**Hand-over after the visit to the dealer group**

They sell and service farm machinery under their own label. Their customers are contract sprayers who work terraces, paddies and wet fields where a tractor can't go. They want a battery-powered spraying quadcopter and will take 2,000 a year.

What they need:

- It carries 50 L (50 kg) of spray. Full, it must still have thrust of at least 1.6 times its weight.
- Ready to fly with an empty tank, it weighs no more than 55 kg, so that two people can lift it.
- It flies at least 6 minutes with a full load. Packs must suit the 68 V chargers that the dealers already stock, and are changed in the field without tools.
- It sprays at least 14 L/min. The pilot sets the drop size from the ground, without changing parts.
- One person folds it without tools, and it then goes through an 800 mm shed door. A knock must not release an arm that is set for flight.
- The tank comes out with hand tools, because the same aircraft will carry a granule hopper in other months.
- It keeps to its rows, holds its height over the crop and sees obstacles ahead.
- It gets hosed down after chemicals: IP55.

Expect rough ground, hard landings at up to three times its weight, and boots on the landing gear.

They can live with a works cost of 7,000 euros, one battery included. Above that they lose to imports.

On our side: we are a light-metal and plastics shop that also builds its own circuit boards. We have no carbon work of our own, neither lay-up nor carbon-filled moulding. Final assembly is one bench line with hand tools.

---

**1. What it weighs and what the rotors must give**

- I declare 45 kg without liquid. My piece-by-piece estimate with wiring is nearer 49 kg, so I size for 99 kg at take-off: 99 × 9.81 = 970 N, or 243 N a rotor.
- Full thrust is 450 N a rotor: 1,800 / 970 = 1.86 times the weight.
- A 54 kg tank and pump set, jolted upward at 2 g, pulls with 54 × 9.81 × 2 = 1,060 N.

**2. Rotors: 1,422 mm, driven directly**

Each rotor has two folding blades on pivots 45 mm from the shaft: 2 × (45 + 666) = 1,422 mm. Neighbouring tips pass about 155 mm apart.

Hover power rises as the rotor shrinks. At 48 A a rotor, 80% of a 30 Ah pack lasts 24 / 192 × 60 = 7.5 minutes. Rotors of 1,100 mm would need 1.29 times the power and give 5.8 minutes, which misses the target.

Full thrust takes about 25 N m at 2,400 rpm and loaded hover 13.5 N m. The bought outrunner gives 30 N m at peak and 15 N m continuously, so there is no gearbox.

**3. Tank through the frame, not on it**

The tank's belly hangs 385 mm below the frame's middle, between two rails, and its shoulders rest on them. A tank standing wholly on the rails would lift most of the liquid above the rotors. The nose carries the flight board, and the battery sits behind the tank.

The tank is rotomoulded HDPE with a 3 mm wall, one hollow piece from a cheap mould. Two 4 mm aluminium keepers under the rails reach about 14 mm into pockets in its flanks. Four M5 screws free them.

**4. Arms that fold sideways, in two layers**

An arm that drops down would put the thrust's moment straight on its lock: 450 N × 825 mm = 371 N m, or 7.1 kN at 52 mm from the pin. Folding sideways leaves that moment to the pin. Its bushes are 62 mm apart, so each carries 6 kN. The middle of the cheek is 9 mm further out, so the 12 mm hardened pin bends with 6,000 × 9 / 170 = 320 MPa, about a third of the 940 MPa at which 23MnB4 yields in class 10.9. Its drawing has to ask for that class.

Both arms of a side fold along the same rail. Flat arms would collide. I set each tube 11° to its hinge, so the front pair folds above the rear pair with 33 mm between tubes. The frame hovers 14° nose down, which brings the open arms within 2° of level.

**5. A latch that stays shut under thrust**

Because the hinges lean, full thrust pushes a front arm toward folding with about 53 N m. The motor's reaction adds 24 N m, which makes 1.5 kN at the latch. An over-centre cam lever on two links presses the stop faces together with 2.1 kN. Disc springs behind the cam keep most of that force as parts wear: 0.1 mm costs a tenth. A hook on the grip snaps behind a keeper on the tube, to keep a knock from opening the lever.

**6. Carbon only where it pays**

The arm tubes are bought carbon, 50 mm with a 2 mm wall. At the socket's mouth, 450 N × 721 mm / 3,480 mm³ = 93 MPa. Aluminium would carry that too, but four such tubes weigh 1.1 kg more. At 7,000 euros, this is the only carbon laminate in the structure.

| Family | Material and process | Why |
|---|---|---|
| Rails, crossmembers | 6061-T6 extrusion, sawn and drilled, with cable windows routed in the rails | screw ports and cable troughs come with the section |
| Hinge roots, motor and leg castings | A380, die-cast | thousands a year, with little machining |
| Arm sockets | A356, gravity cast, treated to T6 | I estimate 120 MPa at the pin's eye; as cast it yields near 90, treated near 210; fatigue is still to be tested on a loaded arm |
| Pods, clips, grips | PA6-GF30, moulded | ribs, bosses and screw seats in one shot |
| Covers | ASA, moulded | stands sunlight |

The castings and mouldings have draft. The sockets are heat-treated before machining, so quenching moves no bore.

**7. Blades tied across the hub**

Each blade pulls with about 4.9 kN at 2,400 rpm. Held at the hub only, its 8 mm bolt would see 4,900 × 7.5 / 50 = 735 MPa of bending, too much for a load that returns on every flight. A 7075 bar joins the heads of both bolts, so each bolt is held at both ends and the pulls cancel.

The blades are PA6-CF30 and come from an outside moulder, since we run no carbon-filled grade. In our own PA6-GF30 the margin would be thin: I estimate torsional divergence at 2,900 rpm when damp, against 2,400 at most, and a broken blade drops the aircraft. The carbon-filled nylon lifts my estimate to 5,000 rpm, at a higher price.

**8. Spinning discs instead of nozzles**

Nozzles need new tips for another drop size. A disc needs another speed. One 80 mm disc hangs under each rear motor, in the downwash, with its own pump and flow meter.

At 7 L/min the liquid takes the motor's rated 0.075 N m at 0.075 / (0.117 × 0.04²) = 400 rad/s, or 3,800 rpm. The full 15,000 rpm is there only up to 1.8 L/min. Fine drops therefore mean small flows.

**9. Power, signals and hoses**

- The 18-cell pack drops onto a blade socket over the rear bus bars. An AWG 4 trunk feeds the front bars with 96 A in loaded hover.
- A hose can drive water through the rails' cable windows onto the bus bars, so bars and lugs get a coat of neutral-cure silicone. Only the seats of the battery socket's two posts stay bare, with a wet bead round each as the socket goes on. Whoever undoes a lug renews its coat.
- Each controller sits just inboard of its motor, in a sealed, finned casting.
- Leads run inside the tubes and pass round the hinge pin. At the rear, hose and wires pass the socket's bolt on opposite sides, so that folding doesn't kink the hose.
- The boards have fuses, 4 A in front and 10 A behind. The rotors' leads have none, since losing one rotor drops the aircraft anyway.
- Two RTK antennas keep the rows, one radar watches the ground and another looks ahead.

**10. Landing gear**

Bent 25 mm aluminium skids carry rubber pads. Two 20 mm cross braces keep the legs from spreading.

**Building it**

1. Bolt rails, crossmembers and hinge roots together; dowel sleeves round the screws take the arms' twist.
2. Fit skids, with their pads already on, and braces.
3. Fit bus bars, boards, cable trunks and tank ledges.
4. Build each arm on the bench with its leads, motor and, at the rear, hose and atomizer.
5. Pin the arms on, connect their leads, fit the latches, bond each keeper with its latch shut, and stick the labels on the rear latches.
6. Coat the bus bars and their lugs, close the troughs with decks on sealant, and fit the battery socket.
7. Lower the tank in, slide in its keepers, and connect the hoses.
8. Fit covers, blades and battery.

**Servicing it**

- Battery: press the latch and lift.
- Tank: undo hoses, plugs and four screws, slide both keepers out, and lift.
- Outlet screen: one union nut frees it and the pump set.
- Folding: front arms first, and open them last. With only the rear pair folded and the battery out, the aircraft rocks forward onto its atomizers. Skids long enough to prevent that would foul the atomizers as they fold, so a label on each rear latch shows this order. I still have to ask the dealers whether a label is enough.

**Check against the brief**

| Target | Verdict |
|---|---|
| 50 L, 50 kg | not shown: about 50.3 L as drawn, and wall scatter and shrinkage can take the spare 0.3 L. The tank needs more room; confirm by filling a moulded tank |
| 55 kg empty | met, about 49 kg estimated; to be weighed |
| Thrust 1.6 times weight | met by calculation: 1.86 from the rotors, (450 / 192)^(2/3) = 1.76 within the pack's 450 A peak |
| 6 minutes loaded | met by calculation, 7.5 |
| 68 V packs, changed without tools | change without tools met by the thumb latch; fit to the chargers open until the dealers give their plug and end voltage |
| 14 L/min | pumps rated 12 L/min each; flow through hoses and valves to be tested |
| Drop size from the ground | met by disc speed, with fine drops at small flows only; which sizes they need at 14 L/min is a question for the buyer |
| 800 mm door | met, about 700 mm with the blades laid along the arms and the latch levers swung in |
| Folding by one person, without tools | no tools needed; hand forces at latches and clips to be tested |
| Lock safe against knocks | hook fitted; to be tested |
| Tank out with hand tools | met: four M5 screws, plugs and hoses. The granule hopper isn't in the model yet; its shape, fixing and drive have to be worked out |
| Rows, height, obstacles | sensors fitted; to be tested |
| IP55 | missed: the covers only shed spray from the varnished boards, and a hose can drive water into their plugs. Flight and spray board each need a gasketed box with sealed lead entries, which adds some weight and cost. Its room under the covers, the entries for the leads of 7 plugs in front and 15 behind, and the boards' cooling have to be worked out. The coat on the bus bars is to be tested |
| Hard landings | to be tested |
| Boots on the gear | brace tubes met under 800 N: 141 MPa in front, about 195 MPa in the rear one with the boot right on a radar screw hole, against 240 MPa at yield; clamps and skids to be tested |
| 2,000 a year | the processes suit it; the bench line's hours per aircraft have to be worked out |
| 7,000 euros | not costed; extrusions, moulded blades and pods, and carbon laminate in the tubes only serve it |

Blade flutter isn't worked out. The blades need a whirl test before any flight.

I haven't yet put the board boxes or the tank's extra room into the model below. I won't release it until both are in.

design.py (build123d, millimetres) builds the pieces and their assembly, and ends with product, the parts list, where each made piece names the folder of its shop programs. Part 1 of 5:

FILE: design.py
"""Spraying quadcopter, 50 L: four folding arms, 56 inch rotors, a drop-in tank and two centrifugal atomizers."""
import functools
import math

from build123d import *


X, Y, Z = Vector(1, 0, 0), Vector(0, 1, 0), Vector(0, 0, 1)
BOTH = (1, -1)
CUT = Mode.SUBTRACT
CLEAR = {3: 3.4, 4: 4.5, 5: 5.5, 6: 6.6}  # clearance holes, ISO 273 medium
WALL_BLEND, POD_BLEND, ROOT_BLEND = 1.6, 2, 1  # inside radii of mouldings: between walls, in the motor pods, and at the roots of ribs and bosses

# Centre frame. Its own axes lie in the middle of the rails; it stands nose down, with the nose toward -y.
FRAME_Y, FRAME_Z, FRAME_TILT = -20, 594, 12
RAIL_IN, RAIL_OUT, RAIL_TOP, RAIL_END, RAIL_WALL, RAIL_WEB = 165, 185, 35, 340, 1.8, 22
RAIL_W, RAIL_X = RAIL_OUT - RAIL_IN, (RAIL_IN + RAIL_OUT) / 2
TROUGH_IN, TROUGH_OUT, TROUGH_WALL = 250, 334, 2.2  # the end crossmembers are cable troughs
TROUGH_FLOOR = TROUGH_WALL - RAIL_TOP
PORT_YS, BOLT_Z, PORT, PORT_DEPTH = (256, 328), 27.5, 5, 20  # screw ports
MID_Y, MID_W = 100, 16
ROOT_NUT_Y, WINDOW_Y, WINDOW_W, WINDOW_H, WINDOW_LINER = 312, 274, 32, 34, 1.5
GROMMET_HOLE, GROMMET_BORE, TRUNK_HOLE, TRUNK_BORE = 25, 19, 32, 25  # the trunk's second lug passes beside its first wire
SLEEVE_BORE, SLEEVE_D, SLEEVE_HOLE = 5.3, 7, 7.1  # sleeves keep screws from crushing the rails
DOWEL_BORE, DOWEL_D, DOWEL_IN, DOWEL_SEAT = 6.2, 8, 3, 3.2  # dowel sleeves round the hinge roots' screws take the arms' twist in shear
TRUNK_X, MID_TRUNK_X, SIGNAL_XS, FLOOR_WAY = 140, 145, (-95, -35, 35, 95), (108, 285)  # cable ways
TIE_YS, TIE_BAR = (175, 30, -62, -155), (7.5, 10)  # cable ties on the rails
PUMP_WAY, LEAD_HOLE, HOSE_D = (118, 355), 14, 10
BUMPER_AT = (45, -16)  # rubber feet that the tank leans on
LEDGE_Y, LEDGE_L, LEDGE_W, LEDGE_WALL, LEDGE_FOOT = -35, 210, 20.5, 2.5, 4  # the ledges that carry and guide the tank
LEDGE_SCREWS = [(k * 90, t * 28.5) for k in (-1, 0, 1) for t in BOTH]
HOLD_L, HOLD_T, HOLD_TIP, HOLD_SCREW, HOLD_EAR, HOLD_SLIDE = 120, 4, 128, 70, 24, 15  # a keeper under each rail slides into the tank's belly and holds it down
RIVET_HOLE, RIVET_HEAD, RIVET_L, RIVET_THREAD = 7, 8, 12, 5.5  # the keepers' rivet nuts, flush with the rail
DECK_T, DECK_XS = 2, (42, 74, 106, 138)  # a deck closes each trough to a box, against twist and liquid
DECK_SCREWS, DECK_TOP = [(s * x, y) for x in DECK_XS for s in BOTH for y in PORT_YS], RAIL_TOP + DECK_T
P_AT, P_POST, P_RISE, P_LEGS = (120, 316), 15, 8.8, 1.8  # the P-clips that hold the arms' cables
GUIDE_X, GUIDE_SCREW_Z, GUIDE_W, GUIDE_T, GUIDE_RAMP, GUIDE_PLAY = 80, 12, 20, 16, (5, 15), 0.5
SHELF_T, SHELF_SCREWS = 2, [(x, 314) for x in (-135, -85, 85, 135)]
PILLARS = [(s * x, y) for x, y in ((150, 348), (112, 385)) for s in BOTH]
BOARD_Y, BOARD_L, BOARD_W, BOARD_T, DAMPER_H = 366, 190, 46, 1.6, 10
BOARD_HOLES = [(s * 89, t * 17) for s in BOTH for t in BOTH]
BOARD_RESTS = (-50, -9, 40)  # under the spray board's sockets
BAR_YS, BAR_L, BAR_W, BAR_T, INSULATOR_X, INSULATOR_H = (282, 312), 130, 15, 6, 33, 16  # plus and minus bus bars
ARM_STUD_X, FEED_STUD_X, LUG_T, POST_D, POST_BORE = 56, 12, 1, 17, 12
BAR_TOP = TROUGH_FLOOR + INSULATOR_H + BAR_T

# Arm hinge. Its own axes: z the pin, x along the open arm, y the side to which it folds.
PIN_X, PIN_Y, PIN_D, SWEEP, DIHEDRAL, MOTOR_ROLL = 220, 260, 12, 40, 11, 9
FOLD, LEVER_OPEN, LINK_OPEN, STOP_PEG = 90 + SWEEP, 70, 25, 5
TUBE_D, TUBE_WALL, TUBE_Y, TUBE_Z = 50, 2, -10, -8
TUBE_SEAT, SOCKET_END, SOCKET_D, SOCKET_BORE, CROSS_BOLT, CROSS_BOSS = 36, 104, 58, 50.2, 88, 31
FRONT_ARM, REAR_ARM = 785, 825  # pin to motor, along the tube
CHEEK_IN, CHEEK_OUT, CHEEK_BOSS, ROOT_T = 36, 43, 44, 7
KNUCKLE, FORK_IN, FORK_OUT, FORK_END, BUSH_D = 34.9, 26, 34, 41, 14
LATCH_Z, LATCH_H, LATCH_Y, LINK_X, LINK_L, LINK_W, LINK_T, LINK_HOLE = 20, 23.6, -52, 70, 52, 16, 3, 6.2
STOP_X, CAM_R, CAM_THROW, CAM_PAST, CAM_SQUEEZE = 79, 9, 4, 0.4, 0.03  # shut, the cam stands 0.4 past centre, and links and pins give 0.03
ANVIL_D, ANVIL_L, ANVIL_HEAD, ANVIL_EYE = 10, 24, (18, 4), (3.2, 4.5)  # a hardened clevis pin, ISO 2341 B: its head, and its cross hole from the end
# Four nested pairs of disc springs, DIN 2093 A 20, are 10.6 long when free. Shut, they pull the links with 2.1 kN, and 0.1 of wear costs a tenth of it.
SPRING_D, SPRING_BORE, SPRING_T, SPRING_PAIRS, STACK_L, SHIM_T, ANVIL_TRAVEL = 20, 10.2, 1.1, 4, 9.7, 1, (-0.4, 0.8)
ANVIL_X = LINK_X + LINK_L - CAM_R - CAM_THROW + CAM_SQUEEZE - ANVIL_HEAD[1]  # under its head
EAR_X = ANVIL_X - STACK_L - SHIM_T
RETAINER_D, RETAINER_L, LINK_PEG_D, LINK_PEG_L, LINK_PEG_X = 2, 20, 4, 16, 87  # spring pins that keep the anvil in, and stop the links in line with it
GRIP_AT, GRIP_H, TONGUE_H = (56, 5), 18, 8  # from the lever's pin
CATCH_X, CATCH_ROOT, CATCH_Y, CATCH_T, CATCH_BARB, CATCH_PLAY, CATCH_OPEN = 56, -19, 7, 1.6, 2, 0.3, 6  # the safety catch on the grip's end
CLIP_Y, CLIP_W, CLIP_BOLTS, CLIP_MOUTH, LINER_T = 72, 22, (48, 70), 72, 3
CLIP_X = PIN_X - TUBE_Y
CLIP_Z = TUBE_Z + (PIN_Y + CLIP_Y) * math.tan(math.radians(DIHEDRAL))

# Arm tip. Its own axes: x outward along the tube, z the motor's shaft.
POD_R, POD_TAIL, POD_HALF, POD_WALL, TRAY_R, DECK, TUBE_PAST = 79, -138, 50, 3, 8, 34, 34
POD_RIBS, PEG_X, PEG_D, PEG_L, CRADLE_D = (-66, -30, 30), -66, 8, 60, TUBE_D - 0.08  # the cradles are tight on the tube, and a steel pin keys them to it
MOTOR_SCREWS = [(s * 30, t * 34) for s in BOTH for t in BOTH]
ESC_X, ESC_L, ESC_W, ESC_BOARD, ESC_ROOF, ESC_TOP, FIN_PITCH = -105, 54, 96, 62, 66, 77, 7.6
ESC_SCREWS = [(ESC_X + s * 20, t * 41) for s in BOTH for t in BOTH]
ESC_BOARD_L, ESC_BOARD_W, ESC_NOTCH, ESC_BOARD_SCREW = 44, 85, (13, 36), 38
FET_XS, FET_PITCH, FET_COUNT, FET_SIZE, FET_GAP = (17.6, 0.8), 5.8, 12, (6.8, 1.1), 0.5  # the rows of high and low transistors, and their gap to the housing
SEAL_T, ESC_FOOT = 2, DECK + 1.6  # the housing squeezes its seal by a fifth, and then stands on four bosses
LAMP_Z, WIRE_SLOT = 56, (-112, 34, 26)
BEARING_ID, BEARING_OD, BEARING_W, BEARING_ZS, PRELOAD_H = 15, 35, 11, (35, 59), 2  # sealed ball bearings 6202 C3, and the wave spring under the upper one
BEARING_SEAT, SHAFT_D = BEARING_OD + 0.02, BEARING_ID + 0.01  # G6 and k6: the lower bearing is bonded and takes the thrust on a shoulder, the upper one floats
COLUMN_D, COLUMN_TOP, STATOR_SEAT, BASE_R, BASE_FLOOR, BASE_RIM = 44, 70, 52, 64, DECK + 4, DECK + 6  # cooling air comes in over the rim
STATOR_D, RING_D, RING_SEAT_D, RING_Z, RING_TOP = 120, 132, 128, 46, 74
FAN_D, FAN_Z, FAN_T, PILOT_D, LEAD_Z, LEAD_PITCH = 142, 84, 1.5, 20, 41, 15
FAN_HOLE, SHAFT_HEAD, CAP_BORE, SPIGOT_D = PILOT_D + 0.2, PILOT_D - 0.04, SHAFT_D - 0.04, RING_SEAT_D - 0.06
HUB_SCREWS = [(s * 11, t * 14) for s in BOTH for t in BOTH]
PIVOT, PIVOT_D, PIVOT_SEAT, HUB_TOP, HUB_WEB, ROOT_THICK, TIE_Z, TIE_T = 45, 8, 99.2, 104, 95, 13, 119.7, 4.5
PIVOT_HOLE, BLADE_Z = PIVOT_D + 0.03, HUB_TOP + 1 + ROOT_THICK / 2
ROOT_BUSH_D, ROOT_BUSH_L = 14, 12  # a metal bush spreads the blade's pull over its root
BLADES_TOGETHER, BLADE_SWING = 85, (-140.6, 141.7)  # a blade swings back to the hub and forward to its bar
# Blade stations from the pivot: x, leading edge y and z, trailing edge y and z, thickness.
# The blade curves up beyond its shank, so that its 4.9 kN of pull balances most of the bending by its lift.
# The foil is as thick as a mould allows. Torsional divergence lies at 5000 rpm in carbon-filled nylon, and at 2900 in damp glass-filled; the drive ends at 2400.
BLADE = [(10, 15, 0, -15, 0, 10), (25, 21, 1.5, -21, -2.5, 12), (45, 26, 5, -29, -7, 11), (70, 31, 9, -42, -13, 8.5), (95, 35, 12, -50, -16, 6.4),
         (125, 36, 13, -50, -15, 6), (170, 37, 13, -46, -12, 5.9), (230, 38, 13, -40, -8, 5.9), (310, 39, 15, -31, -2, 5.9), (400, 40, 17, -23, 4, 5.9),
         (480, 39, 17, -17, 7, 5.8), (555, 35, 15, -13, 7, 4.8), (610, 28, 10, -11, 4, 3.8), (645, 19, 5, -12, 1, 3), (666, 10, 1, -14, -2, 2.4)]

# Atomizer, on the axes of the arm tip.
STALK_D, STALK_SCREW, CONE_Z, COLLAR_Z, COLLAR_H, SKIRT_D, NECK_D = 27, 21, -176, -212, 6, 51, 43
INLET_Z, INLET_X, FLARE_Z, RIM_Z, RIM_D, DISC_Z, DISC_D, HOSE_X = -250, 30, -262, -284, 86, -291, 80, 45

# Landing gear.
LEG_X, LEG_Y, LEG_BOLT, LEG_FLANGE, LEG_DEPTH, LEG_CROSS, LEG_KNEE = 168, 270, 30, 6, 50, 34, -115
SKID_D, SKID_WALL, SKID_R, SPLAY = 25, 1.5, 50, 9
SKID_CORNERS = [(-330, 150), (-286, 25), (-160, 25), (-70, 118), (255, 112), (365, 25), (505, 25), (440, 305)]  # y and z over the floor
PAD_YS, PAD_D, PAD_L = (-218, 415), 50, 60
BRACE_D, BRACE_WALL, BRACE_UP, TEE_L, TEE_SCREWS = 20, 1.5, 70, 66, [(-19, 0), (24, 17), (24, -17), (54, 0)]

# Tank and covers, on the frame's axes. A facet is three of its corners; it is mirrored to the other side.
TANK_WALL, TANK_R, TANK_TOP, TANK_BOTTOM = 3, 10, 262, -385
TANK_HEAD = [((0, 0, TANK_TOP), (150, 0, TANK_TOP), (0, 90, TANK_TOP)), ((0, 0, RAIL_TOP), (150, 0, RAIL_TOP), (0, 90, RAIL_TOP)),
             ((0, -40, TANK_TOP), (57, -202, 238), (0, -202, 238)), ((60, -40, TANK_TOP), (150, -84, 240), (57, -202, 238)),
             ((57, -202, 238), (0, -202, 238), (81, -234, 161)), ((81, -234, 161), (0, -234, 161), (0, -237, RAIL_TOP)),
             ((57, -202, 238), (81, -234, 161), (178, -132, 177)), ((81, -234, 161), (178, -132, 177), (83, -237, RAIL_TOP)),
             ((178, -132, 177), (178, 90, 177), (182, 0, RAIL_TOP)), ((168, 0, TANK_TOP), (168, 90, TANK_TOP), (177, 0, 235)),
             ((0, 98, TANK_TOP), (150, 98, TANK_TOP), (0, 104, RAIL_TOP)), ((152, 98, TANK_TOP), (176, 70, TANK_TOP), (158, 104, RAIL_TOP))]
TANK_BELLY = [((0, 0, 80), (100, 0, 80), (0, 50, 80)), ((0, 0, TANK_BOTTOM), (50, 0, TANK_BOTTOM), (0, 50, TANK_BOTTOM)),
              ((143, 0, 35), (143, 80, 35), (139, 0, -240)), ((0, 84, 35), (100, 84, 35), (0, 78, -240)), ((0, -224, 35), (70, -224, 35), (0, -217, -210)),
              ((74, -224, 35), (143, -153, 35), (70, -217, -210)), ((139, 0, -300), (139, 80, -300), (55, 0, TANK_BOTTOM)),
              ((0, -217, -275), (70, -217, -275), (0, -65, TANK_BOTTOM)), ((0, 78, -300), (70, 78, -300), (0, 45, TANK_BOTTOM))]
TANK_RIB = [((0, 92, 35), (50, 92, 35), (0, 86, -240)), ((55, 92, 35), (50, 86, -240), (90, 72, 35)), ((0, 86, -250), (50, 86, -250), (0, 66, -285)),
            ((0, 0, 80), (50, 0, 80), (0, 50, 80)), ((0, 30, 0), (50, 30, 0), (0, 30, 50)), ((110, 0, 0), (110, 50, 0), (110, 0, 50)), ((0, 0, -290), (50, 0, -290), (0, 50, -290))]  # stiffens the back
TANK_GROOVE = [((0, -70, 255), (30, -70, 255), (0, 100, 243)), ((34, -70, 255), (28, 100, 243), (48, 100, TANK_TOP))]
POCKET_PLAY, POCKET_L, POCKET_RUN, POCKET_ROOF, POCKET_R, POCKET_LIP = 1.5, HOLD_L + 20, 35, (-28, 5), 4, 6  # the keepers' pockets in the belly's flanks
POCKET_FLOOR, POCKET_BACK, FLANK_X = -RAIL_TOP - HOLD_T - POCKET_PLAY, HOLD_TIP - POCKET_R, TANK_BELLY[2][0][0]
FILLER_AT, FILLER_D, FILLER_SEAT, FILLER_TOP, FILLER_THREAD, CAP_D, CAP_SKIRT, GASKET_T = (108, 18), 104, 266, 288, 18, 150, 24, 2
FOAM_T, FOAM_SQUEEZE = 3, 1  # the filler's gasket of closed-cell FKM sponge takes some 50 N, which a hand's turn gives
SUMP_Y, SUMP_D, SUMP_END, SUMP_THREAD, NECK_PITCH, NECK_WALL, THREAD_PAST = -10, 50, -407, 18, 3, 6, 1
PUMP_Z, PUMP_X, PORT_D, PLATE_Z, PLATE_T, PUMP_SCREWS, PLATE_SCREW = -26, 40, 20, -58, 2, (80, 115), 12  # from the sump's mouth
COVER_WALL, COVER_R, COVER_X = 2.4, 4, 184.5
NOSE_SKIRT = [((COVER_X, -180, 35), (COVER_X, -366, 35), (183.5, -270, 62)), ((COVER_X, -368, 34), (181, -398, -40), (130, -437, 24)),
              ((130, -438, 24), (65, -469, 24), (64, -467, 60)), ((65, -469, 24), (0, -469, 24), (0, -467, 60))]
NOSE_FLANK = [((184, -185, 62), (184, -290, 60), (135, -240, 112)), ((184, -290, 60), (184, -366, 40), (125, -290, 106)),
              ((130, -437, 28), (65, -466, 33), (110, -370, 72)), ((0, -240, 122), (100, -240, 122), (0, -384, 80)), ((0, -384, 80), (60, -384, 80), (0, -467, 32))]
NOSE_DECK, NOSE_SCREW = 138, (60, -261)
NOSE_LINE = [(-230, NOSE_DECK), (-275, NOSE_DECK), (-384, 90), (-446, 54), (-466, 31)]  # y and z along the middle panel
NOSE_RIDGE, RIDGE_W, RIDGE_H = ((124, -238, 142), (68, -448, 56), (142, -238, 112)), 14, 4
NOSE_POD = [((45, -305, 139), (0, -305, 139), (22, -375, 124)), ((22, -375, 124), (0, -375, 124), (30, -444, 55)), ((41, -362, 127), (22, -375, 124), (30, -444, 55)),
            ((41, -362, 127), (45, -305, 139), (54, -384, 89)), ((45, -305, 139), (0, -305, 139), (45, -298, 120))]
NOSE_EDGE = [(106, -242), (128, -222), (190, -180)]
NOSE_DIMPLE, PANEL_DEPTH = [(57, -305), (76, -307), (64, -326)], 0.7  # beside the pod; each cheek has a sunk panel too
TAIL_WING = [((COVER_X, 200, 35), (COVER_X, 370, 35), (183.5, 270, 62)), ((150, 200, 80), (0, 200, 80), (150, 320, 76)), ((150, 320, 76), (0, 320, 76), (100, 400, 44)),
             ((184, 200, 60), (184, 330, 57), (168, 260, 78)), ((184, 196, 35), (130, 196, 35), (150, 222, 80)), ((184, 374, 35), (130, 410, 35), (156, 390, 60)),
             ((135, 410, 35), (0, 410, 35), (0, 409, 60))]
TAIL_HUMP = [((75, 290, 102), (0, 290, 102), (75, 350, 90)), ((75, 350, 90), (0, 350, 90), (77, 404, 55)), ((80, 290, 102), (78, 350, 90), (114, 330, 72)),
             ((0, 406, 35), (70, 406, 35), (0, 404, 60)), ((0, 254, 35), (70, 254, 35), (0, 262, 102)), ((120, 260, 35), (120, 400, 35), (118, 300, 80))]
TAIL_CREASE, TAIL_CHANNEL = ((41, 290, 102), (41, 350, 90), (40, 290, 92)), 3  # a channel runs down the middle of the hump
TOWER_AT, TOWER_D, TOWER_TOP = (153, 276), 54, 97
PAN_Z, PAN_REAR, PAN_DRAFT = -45, 335, 2
CHIN_FLOOR, CHIN_RIM, CHIN_TOP = [(161, PAN_REAR), (161, 366), (120, 403), (58, 425)], [(178, 342), (178, 370), (127, 433), (63, 463)], 28
TAIL_FLOOR, TAIL_RIM = [(161, PAN_REAR), (161, 366), (124, 402)], [(184, 342), (184, 374), (130, 410)]
CAMERA_UP, RADAR_UP, SENSOR_SCREW, SENSOR_LEAD = 38, 13, 30, 12  # over the pan's floor, and from the middle
HOVER_TILT, RADAR_TILT = 14, 18  # the frame hovers nose down; the front radar looks 2 degrees up in hover, and level at working speed
BRACKET_T, BRACKET_R, BRACKET_HALF, BRACKET_TOP, BRACKET_BEND, BRACKET_LEG, RADAR_DOWN = 3, 3, 45, -11, 14, 54, 41  # the front radar's bracket
BATTERY_HALF, BATTERY_YS, BATTERY_ZS, HEAD_HALF, HEAD_END, HEAD_LOW, SOCKET_TOP = 125, (112, 246), (-200, 108), 83, 292, 62, 60
ROCKER_Y, ROCKER_Z, ROCKER_XS, ROCKER_OPEN, STRIKE_Z = 288, 85, (22, 34), 7, 53  # the pack's latch: its pivot, its two hooks, and their ledge on the socket

# Gates of mouldings and die castings: place, way out, width and depth.
GATES = {"root": ((RAIL_OUT - PIN_X + ROOT_T / 2, 21.5, LATCH_Z - LATCH_H / 2), Y, (ROOT_T, 6)), "socket": ((33, 20.8, 0), Y, (9, 9)),
         "lever": ((7.3, -14.6, 0), -Y, (5, 18)), "leg socket": ((16.5, 0, -1), X, (14, 2)), "tee": ((-25, 1, 1.3), -X, (4, 2)), "saddle": ((POD_R, 0, 1.2), X, (8, 2.4)), "cup": ((POD_R, 0, -1.2), X, (8, 2.4)),
         "controller": ((ESC_X - ESC_L / 2, 0, ESC_FOOT + 1), -X, (30, 2)), "lens": ((11, 0, 0.5), X, (3, 1)), "base": ((BASE_R, 0, DECK + 1.5), X, (10, 3)),
         "rotor cap": ((RING_D / 2 + 3, 0, RING_TOP + 3.2), X, (10, 2.4)), "blade": ((-20, 0, 0), -X, (3, 3)), "disc": ((DISC_D / 2, 0, 0.7), X, (3, 1.4)),
         "nose": ((0, -469.2, 23), -Y, (12, 2)), "tail": ((0, TAIL_RIM[-1][1], RAIL_TOP + 1), Y, (12, 2)),
         "chin": ((0, CHIN_RIM[-1][1], CHIN_TOP - 1), Y, (12, 2)), "tail pan": ((0, TAIL_RIM[-1][1], RAIL_TOP - 1), Y, (12, 2))}


# ---------------------------------------------------------------- features

def outline(plane, corners):
    """A sketch through corners (u, v) or (u, v, radius); a negative radius is a chamfer."""
    if sum(a[0] * b[1] - b[0] * a[1] for a, b in zip(corners, corners[1:] + corners[:1])) < 0:
        corners = corners[::-1]
    with BuildSketch(plane) as sketch:
        Polygon(*[c[:2] for c in corners], align=None)
        for u, v, radius in [c for c in corners if len(c) == 3 and c[2]]:
            (fillet if radius > 0 else chamfer)(sketch.vertices().sort_by_distance((u, v, 0))[0], abs(radius))
    return sketch.sketch


def pad(plane, corners, height, draft=0, mode=Mode.ADD):
    """Extrudes an outline, against the plane's normal if the height is negative; with draft it narrows as it goes."""
    face = outline(plane, corners).face()
    extrude(face if height > 0 else -face, abs(height), taper=draft, mode=mode)


def tapered(corners, z, height, draft):
    """A loose block that stands on that level, or hangs from it if the height is negative, and narrows as it goes."""
    block = extrude(outline(Plane.XY, corners), abs(height), taper=draft, mode=Mode.PRIVATE)
    return Pos(0, 0, z) * (block if height > 0 else block.mirror(Plane.XY))


def oblong(u0, u1, v0, v1, radius=0):
    return [(u0, v0, radius), (u1, v0, radius), (u1, v1, radius), (u0, v1, radius)]


def twin(half):
    """An outline that is the same on both sides of its v axis."""
    return [*half, *[(-c[0], *c[1:]) for c in reversed(half)]]


def level(z):
    return Plane.XY.offset(z)


def across(y):
    """The plane at y with u = x and v = z; its normal points to -y."""
    return Plane.XZ.offset(-y)


def post(at, way, d, length, draft=0, mode=Mode.ADD):
    """A round boss from at along way; with draft it narrows as it goes."""
    plane, tip = Plane(at, z_dir=way), d / 2 - length * math.tan(math.radians(draft))
    add(Solid.make_cone(d / 2, tip, length, plane) if draft else Solid.make_cylinder(d / 2, length, plane), mode=mode)


def drill(holes):
    """Holes (at, way, diameter, depth[, "tap" or "ream"[, "blind"]])."""
    add([Solid.make_cylinder(d / 2, depth, Plane(at, z_dir=way)) for at, way, d, depth, *_ in holes], mode=CUT)


def turned(profile, mode=Mode.ADD):
    """Revolves corners (radius, z) about z."""
    revolve(outline(Plane.XZ, profile), Axis.Z, mode=mode)


def inside_corners(shape):
    """The sharp edges at which two faces meet in a hollow."""
    met, found = {}, ShapeList()
    for face in shape.faces():
        for edge in face.edges():
            normal = face.normal_at(edge @ 0.5)
            if edge in met and normal.cross(met[edge]).dot(edge % 0.5) < -0.1:
                found.append(edge)
            met[edge] = normal
    return found


def rounded(room):
    """A hollow's solid, blended at all edges but those of its mouth on z = 0."""
    return room.fillet(POD_BLEND, room.edges().filter_by(lambda edge: abs((edge @ 0.5).Z) > 0.01))


def blend_roots(shape, room):
    """Rounds the roots of the ribs and bosses that stand in a hollow."""
    fillet(inside_corners(shape).filter_by(lambda edge: room.is_inside(edge @ 0.5, 0.01)), ROOT_BLEND)


def gate_land(name):
    """A small flat on the parting line, from which the gate is cut"""
    at, out, (width, depth) = GATES[name]
    add(Plane(at, x_dir=out, z_dir=Z) * Solid.make_box(1.2, width, depth, Plane((-1, -width / 2, -depth / 2))))


def polar(radius, angle):
    return radius * math.cos(math.radians(angle)), radius * math.sin(math.radians(angle))


def regular(flats, count=6):
    return [polar(flats / 2 / math.cos(math.pi / count), (k + 0.5) * 360 / count) for k in range(count)]


def faceted(facets, inside, radius=0, inset=0, low=-600, high=600):
    """The convex body round the point inside that the facets and their mirror images bound, inset all round, with blended edges."""
    body = Solid.make_box(1200, 1200, high - low, Plane((-600, -600, low)))
    for side in BOTH:
        for facet in facets:
            a, b, c = (Vector(side * p[0], p[1], p[2]) for p in facet)
            normal = (b - a).cross(c - a).normalized()
            normal *= math.copysign(1, normal.dot(a - Vector(inside)))
            if side > 0 or abs(normal.X) > 1e-6 and not inside[0]:
                body = body.split(Plane(a - normal * (radius or inset), z_dir=normal), Keep.BOTTOM)
    return body.offset_3d([], radius - inset, kind=Kind.ARC) if radius else body


def moved(facets, dx=0, dy=0, dz=0):
    return [[(x + dx * bool(x), y + dy, z + dz) for x, y, z in facet] for facet in facets]


def sunk_panel(corners, out, depth, draft):
    """A shallow panel in a facet, whose normal is on the side of out, and its mirror image."""
    for side in BOTH:
        face = Face(Wire.make_polygon([(side * x, y, z) for x, y, z in corners]))
        extrude(-face if face.normal_at().dot(out) > 0 else face, depth, taper=draft, mode=CUT)


def point(place, *at):
    return (place * Pos(*at)).position


def heading(place, way):
    return point(place, way) - place.position


# ---------------------------------------------------------------- centre frame

FRAME = Pos(0, FRAME_Y, FRAME_Z) * Rot(FRAME_TILT, 0, 0)
CLIP_SEATS = [Rot(turn, 0, 0) * Pos(0, CLIP_Y, CLIP_Z) * Rot(DIHEDRAL, 0, 0) for turn in (0, 180)]
RAIL_R, RAIL_BREAK = 1.5, 0.4  # the section's corners, and the chamfer round the sawn ends
RAIL_SECTION = oblong(-RAIL_W / 2, RAIL_W / 2, -RAIL_TOP, RAIL_TOP, RAIL_R)
RAIL_CELLS = [oblong(RAIL_WALL - RAIL_W / 2, RAIL_W / 2 - RAIL_WALL, low, high, 1) for low, high in
              ((-RAIL_WEB, RAIL_WEB), (RAIL_WEB + RAIL_WALL, RAIL_TOP - RAIL_WALL), (RAIL_WALL - RAIL_TOP, -RAIL_WEB - RAIL_WALL))]
RAIL_HOLES = [*[((RAIL_W / 2, y, t * BOLT_Z), -X, CLEAR[6], RAIL_W) for y in (-PORT_YS[1], MID_Y, PORT_YS[1]) for t in BOTH],
              *[((RAIL_W / 2, s * y, t * BOLT_Z), -X, DOWEL_D, RAIL_W) for s in BOTH for y in (PORT_YS[0], ROOT_NUT_Y) for t in BOTH],
              *[((RAIL_W / 2, LEDGE_Y + y, z), -X, CLEAR[4], RAIL_W) for y, z in LEDGE_SCREWS],
              *[(point(seat, RAIL_W / 2, 0, -down), -X, SLEEVE_HOLE, RAIL_W) for seat in CLIP_SEATS for down in CLIP_BOLTS]]
RAIL_JIG_HOLES = [((0, s * LEG_Y + t * LEG_BOLT, RAIL_TOP), -Z, SLEEVE_HOLE, 2 * RAIL_TOP) for s in BOTH for t in BOTH]
RIVET_SEATS = [((0, LEDGE_Y + t * HOLD_SCREW, -RAIL_TOP), Z, RIVET_HOLE, RAIL_TOP - RAIL_WEB) for t in BOTH]


def window(grown, y=0):
    return oblong(y - WINDOW_W / 2 - grown, y + WINDOW_W / 2 + grown, -WINDOW_H / 2 - grown, WINDOW_H / 2 + grown, 8 + grown)


def make_window_liner():
    """Guards an arm's cables from the edges of the rail's window"""
    with BuildPart() as part:
        pad(Plane.XY, window(WINDOW_LINER), RAIL_W)
        pad(Plane.XY, window(WINDOW_LINER + 2), -WINDOW_LINER)
        pad(level(-WINDOW_LINER), window(0), RAIL_W + WINDOW_LINER, mode=CUT)
    return part.part


def make_side_rail():
    with BuildPart() as part:
        pad(across(RAIL_END), RAIL_SECTION, 2 * RAIL_END)
        chamfer(part.faces().filter_by(Axis.Y).edges(), RAIL_BREAK)
        for cell in RAIL_CELLS:
            pad(across(RAIL_END), cell, 2 * RAIL_END, mode=CUT)
        for s in BOTH:
            pad(Plane.YZ.offset(-RAIL_W / 2), window(WINDOW_LINER, s * WINDOW_Y), RAIL_W, mode=CUT)
        drill(RAIL_HOLES + RAIL_JIG_HOLES + RIVET_SEATS)
        for at, way, *_ in RIVET_SEATS:
            post(at, way, RIVET_HEAD, 1, 45, CUT)
    return part.part


TROUGH_Y = (TROUGH_IN + TROUGH_OUT) / 2
TROUGH_SECTION = [(TROUGH_Y + u, v, 0.8) for u, v in twin([(y - TROUGH_Y, z) for y, z in (
    (TROUGH_OUT, -RAIL_TOP), (TROUGH_OUT, RAIL_TOP), (PORT_YS[1] - PORT, RAIL_TOP), (PORT_YS[1] - PORT, BOLT_Z - PORT), (TROUGH_OUT - TROUGH_WALL, BOLT_Z - PORT),
    (TROUGH_OUT - TROUGH_WALL, PORT - BOLT_Z), (PORT_YS[1] - PORT, PORT - BOLT_Z), (PORT_YS[1] - PORT, TROUGH_FLOOR))])]
TROUGH_PORTS = [(y, t * BOLT_Z) for y in PORT_YS for t in BOTH]
TROUGH_WAYS = [*[((s * TRUNK_X, TROUGH_IN, 0), Y, TRUNK_HOLE) for s in BOTH], *[((x, TROUGH_OUT, 4), -Y, GROMMET_HOLE) for x in SIGNAL_XS],
               *[((s * FLOOR_WAY[0], FLOOR_WAY[1], -RAIL_TOP), Z, GROMMET_HOLE) for s in BOTH]]
TROUGH_HOLES = [*[((s * RAIL_IN, y, z), X * -s, 6, PORT_DEPTH, "tap", "blind") for s in BOTH for y, z in TROUGH_PORTS],
                *[(*way, TROUGH_WALL) for way in TROUGH_WAYS],
                *[((s * GUIDE_X, TROUGH_IN, t * GUIDE_SCREW_Z), Y, CLEAR[4], TROUGH_WALL) for s in BOTH for t in BOTH],
                *[((x, y, -RAIL_TOP), Z, CLEAR[4], TROUGH_WALL) for x, y in SHELF_SCREWS + [(s * INSULATOR_X, y) for s in BOTH for y in BAR_YS]],
                *[hole for s in BOTH for hole in (((s * BUMPER_AT[0], TROUGH_IN, BUMPER_AT[1]), Y, CLEAR[6], TROUGH_WALL), ((s * P_AT[0], P_AT[1], -RAIL_TOP), Z, CLEAR[5], TROUGH_WALL))],
                *[((x, y, RAIL_TOP), -Z, 5, RAIL_TOP - BOLT_Z + PORT, "tap") for x, y in DECK_SCREWS]]
MID_BACK = MID_Y + MID_W / 2
MID_SECTION = [(y, z, 0.8) for z, y in twin([(RAIL_TOP, MID_BACK), (RAIL_TOP, MID_Y - PORT), (BOLT_Z - PORT, MID_Y - PORT), (BOLT_Z - PORT, MID_BACK - TROUGH_WALL)])]
MID_PORTS = [(MID_Y, t * BOLT_Z) for t in BOTH]
MID_WAYS = [((s * MID_TRUNK_X, MID_BACK, 0), -Y, TRUNK_HOLE) for s in BOTH]
MID_HOLES = [*[((s * RAIL_IN, y, z), X * -s, 6, PORT_DEPTH, "tap", "blind") for s in BOTH for y, z in MID_PORTS], *[(*way, TROUGH_WALL) for way in MID_WAYS],
             *[((s * GUIDE_X, MID_BACK, t * GUIDE_SCREW_Z), -Y, CLEAR[4], TROUGH_WALL) for s in BOTH for t in BOTH]]


def crossmember(section, ports, holes):
    with BuildPart() as part:
        pad(Plane.YZ.offset(-RAIL_IN), section, 2 * RAIL_IN)
        drill([((-RAIL_IN, y, z), X, PORT, 2 * RAIL_IN) for y, z in ports] + holes)
    return part.part


def make_end_crossmember():
    return crossmember(TROUGH_SECTION, TROUGH_PORTS, TROUGH_HOLES)


def make_middle_crossmember():
    return crossmember(MID_SECTION, MID_PORTS, MID_HOLES)


def trough_deck(holes=()):
    with BuildPart() as part:
        pad(Plane.XY, oblong(-RAIL_IN, RAIL_IN, TROUGH_IN, TROUGH_OUT, 3), DECK_T)
        drill([*[((x, y, 0), Z, CLEAR[5], DECK_T) for x, y in DECK_SCREWS], *holes])
    return part.part


def make_front_deck():
    return trough_deck()


def make_rear_deck():
    """The battery socket's insulated posts pass through it, under that socket's gasket"""
    return trough_deck([((-FEED_STUD_X, y, 0), Z, POST_D + 3, DECK_T) for y in BAR_YS])


LEDGE_DUCT = oblong(-LEDGE_L, LEDGE_L, -13, 13)


def make_tank_ledge():
    """A tray on the rail's inner face, with z toward the tank: it takes the tank's shoulder close to the belly, guides the belly, and covers the cable trunk"""
    def body(inset):
        tray = extrude(outline(Plane.XY, oblong(inset - LEDGE_L / 2, LEDGE_L / 2 - inset, inset - RAIL_TOP, RAIL_TOP - inset)), LEDGE_W - inset, taper=0.6, mode=Mode.PRIVATE)
        return tray.fillet(7 - inset, tray.edges().filter_by(Axis.X).group_by(Axis.Z)[-1])

    with BuildPart() as part:
        add(body(0))
        add(body(LEDGE_WALL), mode=CUT)
        fillet(inside_corners(part.part), WALL_BLEND)
        for x, y in LEDGE_SCREWS:  # each screw sits in a pocket that is open to the edge
            t = math.copysign(1, y)
            boss = [(x - 7.5, t * 40), (x - 7.5, y - t * 7.5, 7.4), (x + 7.5, y - t * 7.5, 7.4), (x + 7.5, t * 40)]
            add(extrude(outline(Plane.XY, boss), LEDGE_W, taper=-1, mode=Mode.PRIVATE) & body(0))
            pad(level(LEDGE_FOOT), [(x - 5, t * 40), (x - 5, y - t * 5, 4.9), (x + 5, y - t * 5, 4.9), (x + 5, t * 40)], LEDGE_W, -1, CUT)
            drill([((x, y, 0), Z, CLEAR[4], LEDGE_FOOT)])
        fillet(inside_corners(part.part), ROOT_BLEND)
        pad(Plane.XY, LEDGE_DUCT, LEDGE_W - LEDGE_WALL, 3, CUT)
    return part.part


HOLD_END, HOLD_NOTCH = HOLD_SCREW + HOLD_EAR / 2, HOLD_SCREW - HOLD_EAR / 2
HOLD_OUTLINE = twin([(HOLD_L / 2, HOLD_TIP - RAIL_X, 5), (HOLD_END, -RAIL_W, 8), (HOLD_END, RAIL_W / 2, 4), (HOLD_NOTCH, RAIL_W / 2, 4), (HOLD_NOTCH, RAIL_W / 2 - HOLD_SLIDE - 1, 8)])


def make_tank_keeper():
    """Lies under rail and ledge, with its tip over the floor of the tank's pocket; its notch passes the arm clip as it slides out"""
    with BuildPart() as part:
        pad(Plane.XY, HOLD_OUTLINE, HOLD_T)
        drill([((s * HOLD_SCREW, 0, 0), Z, CLEAR[5], HOLD_T) for s in BOTH])
    return part.part


def make_battery_guide():
    """A rib on which a groove of the battery slides and ends; its ends are pointed and ramped, so that they lead the battery in both ways"""
    fall, run = GUIDE_RAMP
    with BuildPart() as part:
        pad(Plane.XY, twin([(4, -RAIL_TOP, 2), (GUIDE_W / 2, -22, 4), (GUIDE_W / 2, 22, 4), (4, RAIL_TOP, 2)]), GUIDE_T, 1)
        pad(level(GUIDE_T), twin([(2, 3 - RAIL_TOP, 1), (7, -21, 2), (7, 21, 2), (2, RAIL_TOP - 3, 1)]), 3 - GUIDE_T, 1, CUT)
        for t in BOTH:
            pad(Plane.YZ.offset(-GUIDE_W), [(t * (RAIL_TOP - run), GUIDE_T), (t * RAIL_TOP, GUIDE_T), (t * RAIL_TOP, GUIDE_T - fall)], 2 * GUIDE_W, mode=CUT)
        drill([((0, t * GUIDE_SCREW_Z, 0), Z, CLEAR[4], 3) for t in BOTH])
    return part.part


JAW_R, JAW_T, JAW_DRAFT, JAW_RIB, JAW_RIBS = TUBE_D / 2 + LINER_T, 5, 0.12, 1.8, (-105, -80, 80, 105, 130, 155)
CLIP_OPENING = [(0, 0), polar(60, CLIP_MOUTH), (60, 0), polar(60, -CLIP_MOUTH)]


def make_arm_clip():
    """A jaw for the folded arm, on a ribbed bracket; z lies along the tube."""
    foot, half, back = RAIL_OUT - CLIP_X, CLIP_W / 2, JAW_R + JAW_T
    bracket = [(foot, -79), (foot + 4, -79), (foot + 4, -42, WALL_BLEND), (-13, -25), (-29, -3), (foot, -23)]
    pocket = tapered([(foot + 3.5, -38.5), (-19.7, -25.3), (-30.6, -10), (foot + 3.5, -23.7)], half, 1.5 - half, 1)
    pocket = pocket.fillet(ROOT_BLEND, pocket.edges().sort_by(Axis.Z)[:8])
    with BuildPart() as part:
        turned([(0, half), (back, half), (back + 0.2, 0), (back, -half), (0, -half)])
        for s in BOTH:
            pad(Plane.XY, bracket, s * half, 0.6)
        fillet(inside_corners(part.part), WALL_BLEND)
        add([pocket, pocket.mirror(Plane.XY)], mode=CUT)
        add(round_part([(0, 1.2), (back + JAW_RIB, 1), (back + JAW_RIB, -1), (0, -1.2)]))  # a grid of ribs on the jaw's back
        pad(level(-CLIP_W), CLIP_OPENING, 2 * CLIP_W, mode=CUT)
        for s in BOTH:
            for angle in JAW_RIBS:
                pad(Plane.XY.rotated((0, 0, angle)), oblong(back - 1, back + JAW_RIB + 0.1, -1, 1), s * (half - 0.5), 1)
            for t in BOTH:  # lead-in lips
                pad(Plane.XY, [(7, t * 27), (10, t * 26), (28, t * 28, 1), (27.5, t * 32.5, 1), (7, t * 32.2)], s * (half - 0.5), 1)
        turned([(0, -half), (JAW_R + JAW_DRAFT, -half), (JAW_R, 0), (JAW_R + JAW_DRAFT, half), (0, half)], CUT)
        pad(level(-half), oblong(foot, foot + 1, -78.5, -26), CLIP_W)
        drill([((foot, -down, 0), X, CLEAR[5], 4.5) for down in CLIP_BOLTS])
    return part.part


def make_clip_liner():
    """Its horns give way to the tube and then hold it."""
    half, r = CLIP_W / 2, TUBE_D / 2
    with BuildPart() as part:
        turned([(r, 0), (r + JAW_DRAFT, half), (JAW_R + JAW_DRAFT, half), (JAW_R, 0), (JAW_R + JAW_DRAFT, -half), (r + JAW_DRAFT, -half)])
        pad(level(-CLIP_W), CLIP_OPENING, 2 * CLIP_W, mode=CUT)
    return part.part


SHELF_OUTLINE = twin([(145, 304, 4), (145, 338, 2), (157, 338, 3), (157, 362, 4), (120, 396, 4)])
PAN_WAYS = [(s * PUMP_WAY[0], PUMP_WAY[1], GROMMET_HOLE) for s in BOTH]
SHELF_HOLES = [*PAN_WAYS, *[(x, y, CLEAR[4]) for x, y in SHELF_SCREWS + PILLARS], *[(x, BOARD_Y + y, CLEAR[3]) for x, y in BOARD_HOLES],
               *[(s * P_AT[0], P_AT[1], CLEAR[5]) for s in BOTH]]
SHELF_NOTCH = oblong(-60, 60, 290, 322, 4)


def make_board_shelf():
    with BuildPart() as part:
        pad(Plane.XY, SHELF_OUTLINE, SHELF_T)
        pad(Plane.XY, SHELF_NOTCH, SHELF_T, mode=CUT)
        drill([((x, y, 0), Z, d, SHELF_T) for x, y, d in SHELF_HOLES])
    return part.part


CLINCH_HOLE = 5.4
BULKHEAD_T, BULKHEAD_R, BULKHEAD_HALF, BULKHEAD_FLANGE, BULKHEAD_LOW, BULKHEAD_TOP = 1.5, 2, 92, 20, 4, NOSE_DECK - COVER_WALL


def make_bulkhead():
    """Shuts the nose off from the tank and carries the cover's two screws."""
    t, top = BULKHEAD_T, BULKHEAD_TOP
    with BuildPart() as part:
        pad(Plane.YZ.offset(-BULKHEAD_HALF), [(0, BULKHEAD_LOW), (t, BULKHEAD_LOW), (t, top, BULKHEAD_R + t), (-BULKHEAD_FLANGE, top), (-BULKHEAD_FLANGE, top - t), (0, top - t, BULKHEAD_R)], 2 * BULKHEAD_HALF)
        for s in BOTH:
            drill([((s * GUIDE_X, 0, GUIDE_SCREW_Z), Y, CLEAR[4], t), ((s * NOSE_SCREW[0], NOSE_SCREW[1] + TROUGH_IN, top), -Z, CLINCH_HOLE, t)])
    return part.part


BAR_HOLES = [*[((s * x, 0, BAR_T), -Z, size, BAR_T, "tap") for s in BOTH for x, size in ((ARM_STUD_X, 5), (FEED_STUD_X, 6))], *[((s * INSULATOR_X, 0, BAR_T), -Z, CLEAR[4], BAR_T) for s in BOTH]]


def make_bus_bar():
    with BuildPart() as part:
        Box(BAR_L, BAR_W, BAR_T, align=(Align.CENTER, Align.CENTER, Align.MIN))
        drill(BAR_HOLES)
    return part.part


# ---------------------------------------------------------------- arm hinge and latch

def swept(corners):
    """Corners on the hinge's axes, seen on the axes of the root."""
    return [(*tuple(Vector(c[:2]).rotate(Axis.Z, -SWEEP))[:2], *c[2:]) for c in corners]


def tube_place(hand=1):
    """The arm tube on the hinge's axes: x along it, z parallel to the motor's shaft."""
    return Pos(0, TUBE_Y, hand * TUBE_Z) * Rot(0, -hand * DIHEDRAL, 0) * Rot(-hand * MOTOR_ROLL, 0, 0)


LUG_LOW, LUG_HIGH = LATCH_Z - LATCH_H / 2, LATCH_Z + LATCH_H / 2
ROOT_BACK = RAIL_OUT - PIN_X
ROOT_FACE = ROOT_BACK + ROOT_T
ROOT_BOLT_YS = (PIN_Y - PORT_YS[0], PIN_Y - ROOT_NUT_Y)
ROOT_HOLES = [((0, 0, CHEEK_BOSS), -Z, PIN_D, 2 * CHEEK_BOSS, "ream"), ((*swept([(LINK_X, LATCH_Y)])[0], LUG_HIGH), -Z, 6.05, LATCH_H, "ream")]
DOWEL_SEATS = [((ROOT_BACK, y, s * BOLT_Z), X, DOWEL_D, DOWEL_SEAT) for y in ROOT_BOLT_YS for s in BOTH]
THRUST_HALF, THRUST_FROM = 11, -13


def foot_face(z):
    """The drafted part of the root's foot, on which two nuts bear."""
    return ROOT_FACE - abs(z - LUG_LOW) * math.tan(math.radians(0.6))


def link_stop(along, angle):
    """Where a peg stands, from a link's pin, that meets the link's edge after that turn."""
    return Vector(along, -(LINK_W + STOP_PEG) / 2).rotate(Axis.Z, angle)

@functools.cache
def root_casting():
    """A foot on the rail, two cheeks for the pin, and a back wall that ends in the stop and the latch's lug."""
    cheek = [(ROOT_BACK + 1, 19), (8, 19, 16), *swept([(60, 15, 12), (60, -46, 2), (-3, -46)]), (ROOT_BACK + 1, -31)]
    with BuildPart() as part:
        pad(Plane.YZ.offset(ROOT_BACK), [(20, -CHEEK_OUT, 3), (21.5, LUG_LOW), (20, CHEEK_OUT, 3), (-40, CHEEK_OUT, 3), (-60, 35, 3), (-61.5, LUG_LOW), (-60, -35, 3), (-40, -CHEEK_OUT, 3)], ROOT_T)
        pad(across(-34), [(foot_face(z), z) for z in (-50, LUG_LOW, 50)] + [(0, 50), (0, -50)], 30, mode=CUT)
        for s in BOTH:
            pad(level(s * (CHEEK_IN + 1)), cheek, s * (CHEEK_OUT - CHEEK_IN - 1), 3)
            pad(level(LUG_LOW), swept([(-7, -42), (61.5, -42), (61.5, -47.5), (-3, -47.5)]), s * (CHEEK_IN + 4) - LUG_LOW, 1)
            pad(level(LUG_LOW), [(ROOT_FACE - 1, -34), (ROOT_FACE - 1, -59), *swept([(56, -46)])], s * 2.5, 3)  # gusset
            post((0, 0, s * (CHEEK_OUT - 1)), Z * s, 26, CHEEK_BOSS - CHEEK_OUT + 1, 5)
            for rib in ([(10, 4), (54, 4), (54, 8), (10, 8)], [(10, -4), (55, -38), (52.5, -41), (7.5, -7)], [(0, -10), (4, -10), (4, -41), (0, -41)], oblong(53, 57, -42, 7)):
                pad(level(s * (CHEEK_OUT - 1)), swept(rib), s * 1.9, 8)
        pad(level(LUG_LOW), swept([(44, -43), (STOP_X - 3, -43), (STOP_X + 0.8, -46.5), (STOP_X + 0.8, -59), (STOP_X - 3, -61), (62, -61, 6)]), LATCH_H, 1)
        pad(level(LUG_HIGH), swept([(56, -47.5), (64.5, -47.5, 1), (64.5, -58, 1), (56, -51)]), 3 - LATCH_H, 2, CUT)
        x, y, _ = Vector(LINK_X, LATCH_Y) + link_stop(6, -LINK_OPEN)
        pad(level(LUG_LOW), swept([(x - 4, -58), (x + 4, -58), (x + 4, y - 4, 3.5), (x - 4, y - 4, 3.5)]), LATCH_H - 0.6, 1)
        post((*swept([(x, y)])[0], LUG_HIGH - 1), Z, STOP_PEG, LINK_T + 1, 1)
        post(ROOT_HOLES[1][0], -Z, 5.5, LATCH_H, 0.8, CUT)
        for s in BOTH:  # draft between the cheeks, and thrust pads
            wedge = [(ROOT_FACE, s * (CHEEK_IN + 0.9)), (ROOT_FACE, s * (CHEEK_IN + 1)), (62, s * (CHEEK_IN + 2.6)), (62, s * (CHEEK_IN + 0.9))]
            room = Solid.extrude(outline(level(-50), swept([(-40, -42), (-40, 60), (120, 60), (120, -42)])).face(), Z * 100)
            add(Solid.extrude(outline(across(30), wedge).face(), Y * -120) & room, mode=CUT)
            pad(Plane.YZ.offset(ROOT_FACE - 1), oblong(-THRUST_HALF - 1, THRUST_HALF + 1, s * (CHEEK_IN - 0.75), s * (CHEEK_IN + 4)), 1 - ROOT_FACE + THRUST_HALF, 0.6)
            post((0, 0, s * CHEEK_BOSS), Z * -s, PIN_D - 1, 4, 3, CUT)
        y = PIN_Y - WINDOW_Y
        pad(Plane.YZ.offset(ROOT_BACK), oblong(y - WINDOW_W / 2, y + WINDOW_W / 2, -WINDOW_H / 2, WINDOW_H / 2, 8), ROOT_T, 3, CUT)
        for y in ROOT_BOLT_YS:
            for s in BOTH:
                post((ROOT_BACK, y, s * BOLT_Z), X, 7, ROOT_T, 2, CUT)
        gate_land("root")
    return part.part


@functools.cache
def make_hinge_root_a():
    with BuildPart() as part:
        add(root_casting())
        pad(level(-CHEEK_IN), oblong(THRUST_FROM, 20, -15, 15), 2 * CHEEK_IN, mode=CUT)
        pad(Plane.XY, swept(oblong(STOP_X, STOP_X + 5, -70, -40)), CHEEK_OUT, mode=CUT)  # stop face
        drill(ROOT_HOLES + DOWEL_SEATS)
    return part.part


def mirrored(shape, plane=Plane.XY):
    with BuildPart() as part:
        add(shape)
        mirror(about=plane, mode=Mode.REPLACE)
    return part.part


def make_hinge_root_b():
    return mirrored(make_hinge_root_a())


TUBE_WAY, BOLT_WAY = heading(tube_place(), X), heading(tube_place(), Z)
FORK_FLOOR, THROAT_D, EAR_FROM, EAR_STOCK, KNUCKLE_D = 28, 40, (-44.5, -42), 1.5, 23
RETAINER_X = ANVIL_X - ANVIL_L + ANVIL_EYE[1] + sum(ANVIL_TRAVEL) / 2
LINK_PEG_Y = LATCH_Y + (LINK_W + LINK_PEG_D) / 2
SOCKET_HOLES = [((0, 0, KNUCKLE), -Z, BUSH_D, 2 * KNUCKLE, "ream"), (point(tube_place(), CROSS_BOLT, 0, CROSS_BOSS), -BOLT_WAY, 5.2, 2 * CROSS_BOSS),
                ((EAR_X, LATCH_Y, LATCH_Z), -X, ANVIL_D, EAR_X - STOP_X, "ream"), ((LINK_PEG_X, LINK_PEG_Y, LUG_HIGH), -Z, LINK_PEG_D, LATCH_H),
                *[((RETAINER_X, LATCH_Y, LATCH_Z + s * LATCH_H / 2), Z * -s, RETAINER_D, (LATCH_H - ANVIL_D) / 2 + 1) for s in BOTH]]


@functools.cache
def socket_casting():
    """A fork round the pin, a sleeve for the tube, and the ear that the latch presses against the stop."""
    tube = tube_place()
    with BuildPart() as part:
        for s in BOTH:
            pad(Plane.XY, [(-16, 20, 18), (FORK_END, 21, 3), (FORK_END, -41, 3), (14, -41, 8), (-16, -9, 14)], s * FORK_OUT, 1)
            post((0, 0, s * (FORK_OUT - 1)), Z * s, KNUCKLE_D, KNUCKLE - FORK_OUT + 2.3, 10)
        post(point(tube, TUBE_SEAT - 2, 0, 0), TUBE_WAY, SOCKET_D, SOCKET_END - TUBE_SEAT + 2)
        post(point(tube, SOCKET_END - 4, 0, 0), TUBE_WAY, SOCKET_D + 3, 4)
        post(point(tube, SOCKET_END - 4, 0, 0), -TUBE_WAY, SOCKET_D + 3, 7, 14)
        for s in BOTH:
            post(point(tube, CROSS_BOLT, 0, s * 25), BOLT_WAY * s, 17, CROSS_BOSS - 25, 20)
        pad(level(LUG_LOW), [(STOP_X - EAR_STOCK, -28), (STOP_X - EAR_STOCK, -60), (EAR_X + EAR_STOCK, -60), (EAR_X + EAR_STOCK, -37), (EAR_X - 7, -28)], LATCH_H, 1)
        pad(across(30), [(-20, -FORK_IN - 1), (FORK_FLOOR, -FORK_IN, 3), (FORK_FLOOR, FORK_IN, 3), (-20, FORK_IN + 1)], 80, mode=CUT)
        post(point(tube, SOCKET_END, 0, 0), -TUBE_WAY, SOCKET_BORE - 2.2, SOCKET_END - TUBE_SEAT - 1.1, 0.6, CUT)
        post(point(tube, TUBE_SEAT + 2, 0, 0), -TUBE_WAY, THROAT_D, 17, 3, CUT)
        gate_land("socket")
    return part.part


@functools.cache
def make_arm_socket_a():
    with BuildPart() as part:
        add(socket_casting())
        mouth = point(tube_place(), SOCKET_END, 0, 0)
        post(mouth, -TUBE_WAY, SOCKET_BORE, SOCKET_END - TUBE_SEAT, mode=CUT)  # 0.1 of glue line round the tube
        post(mouth, -TUBE_WAY, SOCKET_BORE + 1.6, 1, 45, CUT)
        for x, y in zip((STOP_X - 3, EAR_X + 3), EAR_FROM):  # faces for the stop and the springs
            pad(level(LUG_LOW - 0.4), [(x - 3, -70), (x + 3, -70), (x + 3, y + 3, 2.99), (x - 3, y + 3, 2.99)], LATCH_H + 2, mode=CUT)
        drill([((0, 0, s * KNUCKLE), Z * s, KNUCKLE_D, 2) for s in BOTH])  # faces for the bushes' flanges
        drill(SOCKET_HOLES)
    return part.part


def make_arm_socket_b():
    return mirrored(make_arm_socket_a())


PIN_GRIP, PIN_THREAD, PIN_HEAD_H, PIN_FLATS, PIN_PLAY, PIN_WASHER = 2 * CHEEK_BOSS + 4.5, 14, 5, 17, 0.03, 2.5
PIN_NECK = (PIN_GRIP - 4, PIN_GRIP - 2)


def make_hinge_pin():
    r, end = (PIN_D - PIN_PLAY) / 2, PIN_GRIP + PIN_THREAD
    with BuildPart() as part:
        turned([(0, 0), (r, 0), (r, PIN_NECK[0]), (4.5, PIN_NECK[1]), (4.5, PIN_GRIP), (5, PIN_GRIP), (5, end), (0, end)])
        pad(Plane.XY, regular(PIN_FLATS), -PIN_HEAD_H)
    return part.part


def make_latch_link():
    with BuildPart() as part:
        with BuildSketch():
            SlotCenterToCenter(LINK_L, LINK_W)
            with GridLocations(LINK_L, 0, 2, 1):
                Circle(LINK_HOLE / 2, mode=CUT)
        extrude(amount=LINK_T)
    return part.part


# The pivot has room for what hardening moves; the anvil's springs take up its play.
LEVER_HOLES = [((0, 0, LATCH_H / 2), -Z, 6.1, LATCH_H, "ream"), ((*GRIP_AT, TONGUE_H / 2), -Z, CLEAR[4], TONGUE_H)]
LEVER_END = GRIP_AT[0] - 9


@functools.cache
def lever_casting():
    with BuildPart() as part:
        for s in BOTH:
            post((-CAM_THROW, -CAM_PAST, 0), Z * s, 2 * CAM_R, LATCH_H / 2, 0.6)
            pad(Plane.XY, [(-4, 8), (14, 8, 10), (LEVER_END, 12, 1), (LEVER_END, -2, 1), (30, -8, 10), (-4, -9)], s * (LATCH_H / 2 - 0.6), 1.5)
            pad(Plane.XY, oblong(LEVER_END - 2, GRIP_AT[0] + 6, GRIP_AT[1] - 6, GRIP_AT[1] + 6, 1), s * TONGUE_H / 2, 2)
            post(link_stop(-7.5, LEVER_OPEN), Z * s, 8, LATCH_H / 2 - 0.6, 1.5)
            post(link_stop(-7.5, LEVER_OPEN) + Z * s * (LATCH_H / 2 - 1), Z * s, STOP_PEG, LINK_T + 1, 1)
            pad(level(s * LATCH_H / 2), [(9, 4.5, 2), (LEVER_END - 4, 8, 2), (LEVER_END - 4, 1, 2), (29, -4.5, 2), (9, -5, 2)], -s * (LATCH_H / 2 - 2), 3, CUT)
            post((0, 0, s * LATCH_H / 2), Z * -s, 5.2, LATCH_H / 2, 0.8, CUT)
        gate_land("lever")
    return part.part


def make_latch_lever():
    with BuildPart() as part:
        add(lever_casting())
        drill(LEVER_HOLES)
    return part.part


def make_lever_grip():
    """Forked end of the lever: one prong lies on the tube and stops it past centre; the other takes the finger, and ends in the sprung hook of the safety catch."""
    rest, back = TUBE_Y - TUBE_D / 2 - LATCH_Y - GRIP_AT[1], CATCH_X - CATCH_T
    hook = [(back, CATCH_ROOT, 1.5), (back, CATCH_Y + 4), (CATCH_X - 0.4, CATCH_Y + 4), (CATCH_X + CATCH_BARB, CATCH_Y + 0.6), (CATCH_X + CATCH_BARB, CATCH_Y), (CATCH_X, CATCH_Y)]
    shape = [(-9, 7), (18, 7, 4), (26, rest, 2), (42, rest), (42, rest - 4), (28, rest - 4, 2), (19, 1, 2), (32, -17, 4), *hook, (CATCH_X, -24, 2), (29.5, -22, 6), (18.5, -7, 4), (-9, -7)]
    with BuildPart() as part:
        for s in BOTH:
            pad(Plane.XY, shape, s * GRIP_H / 2, 0.6)
            pad(level(s * GRIP_H / 2), oblong(8.5, 17, -4.5, 4.5, 1.5), -s * (GRIP_H / 2 - 1.5), 2, CUT)
        pad(level(-TONGUE_H / 2), oblong(-10, 6.2, -10, 10), TONGUE_H, mode=CUT)
        drill([((0, 0, GRIP_H / 2), -Z, CLEAR[4], GRIP_H)])
    return part.part


GRIP_SEAT = Vector(LINK_X + LINK_L + GRIP_AT[0], LATCH_Y + GRIP_AT[1], LATCH_Z)
KEEPER_H, KEEPER_XS, KEEPER_FACE, KEEPER_LIP = 8, (46, 72), CATCH_Y + 4.4, (CATCH_X + CATCH_BARB + 0.6, CATCH_Y - CATCH_PLAY - 3.5)


def tube_by_grip():
    """The arm tube on the grip's axes."""
    return Pos(-GRIP_SEAT) * tube_place() * Solid.make_cylinder(TUBE_D / 2, 400, Plane.YZ)


@functools.cache
def make_catch_keeper_a():
    """A saddle with a lip for the catch's hook, on the grip's axes. It is bonded to the tube with the latch shut"""
    (x0, x1), face, (far, tip), near, under = KEEPER_XS, KEEPER_FACE, KEEPER_LIP, CATCH_X + CATCH_PLAY, CATCH_Y - CATCH_PLAY
    with BuildPart() as part:
        pad(level(GRIP_H / 2), [(x0, 30), (x0, face), (far, face), (far, under), (near, under), (near, under - 1), (far, tip), (far + 2.5, tip), (far + 2.5, face + 1.5, 1.5), (x1, face + 2), (x1, 30)], -KEEPER_H, 0.6)
        add(tube_by_grip(), mode=CUT)
    return part.part


def make_catch_keeper_b():
    return mirrored(make_catch_keeper_a())


# ---------------------------------------------------------------- landing gear

LEG_HOLES = [*[((RAIL_X - LEG_X, s * LEG_BOLT, 0), -Z, 5, 12, "tap") for s in BOTH], ((-17, 0, -LEG_CROSS), X, 5.2, 34)]
LEG_BORE = SKID_D + 0.2


@functools.cache
def leg_socket_casting():
    with BuildPart() as part:
        pad(Plane.XY, [(16.5, -38, 4), (16.5, 38, 4), (-1, 38, 5), (-18, 12, 10), (-18, -12, 10), (-1, -38, 5)], -4, 3)
        post((0, 0, -1), -Z, 32.6, LEG_DEPTH - 1, 0.7)
        for s in BOTH:
            post((RAIL_X - LEG_X, s * LEG_BOLT, -1), -Z, 12, 11, 2)
            add(loft([outline(level(-3), oblong(1, 6, s * 13, s * 27)), outline(level(-38), oblong(2, 5, s * 13, s * 15.5))], mode=Mode.PRIVATE))  # rib
            post((RAIL_X - LEG_X, s * LEG_BOLT, 0), -Z, 3.7, 12, 1.5, CUT)
        post((0, 0, -LEG_DEPTH), Z, LEG_BORE - 0.8, LEG_DEPTH - LEG_FLANGE - 0.5, 1.2, CUT)
        gate_land("leg socket")
    return part.part
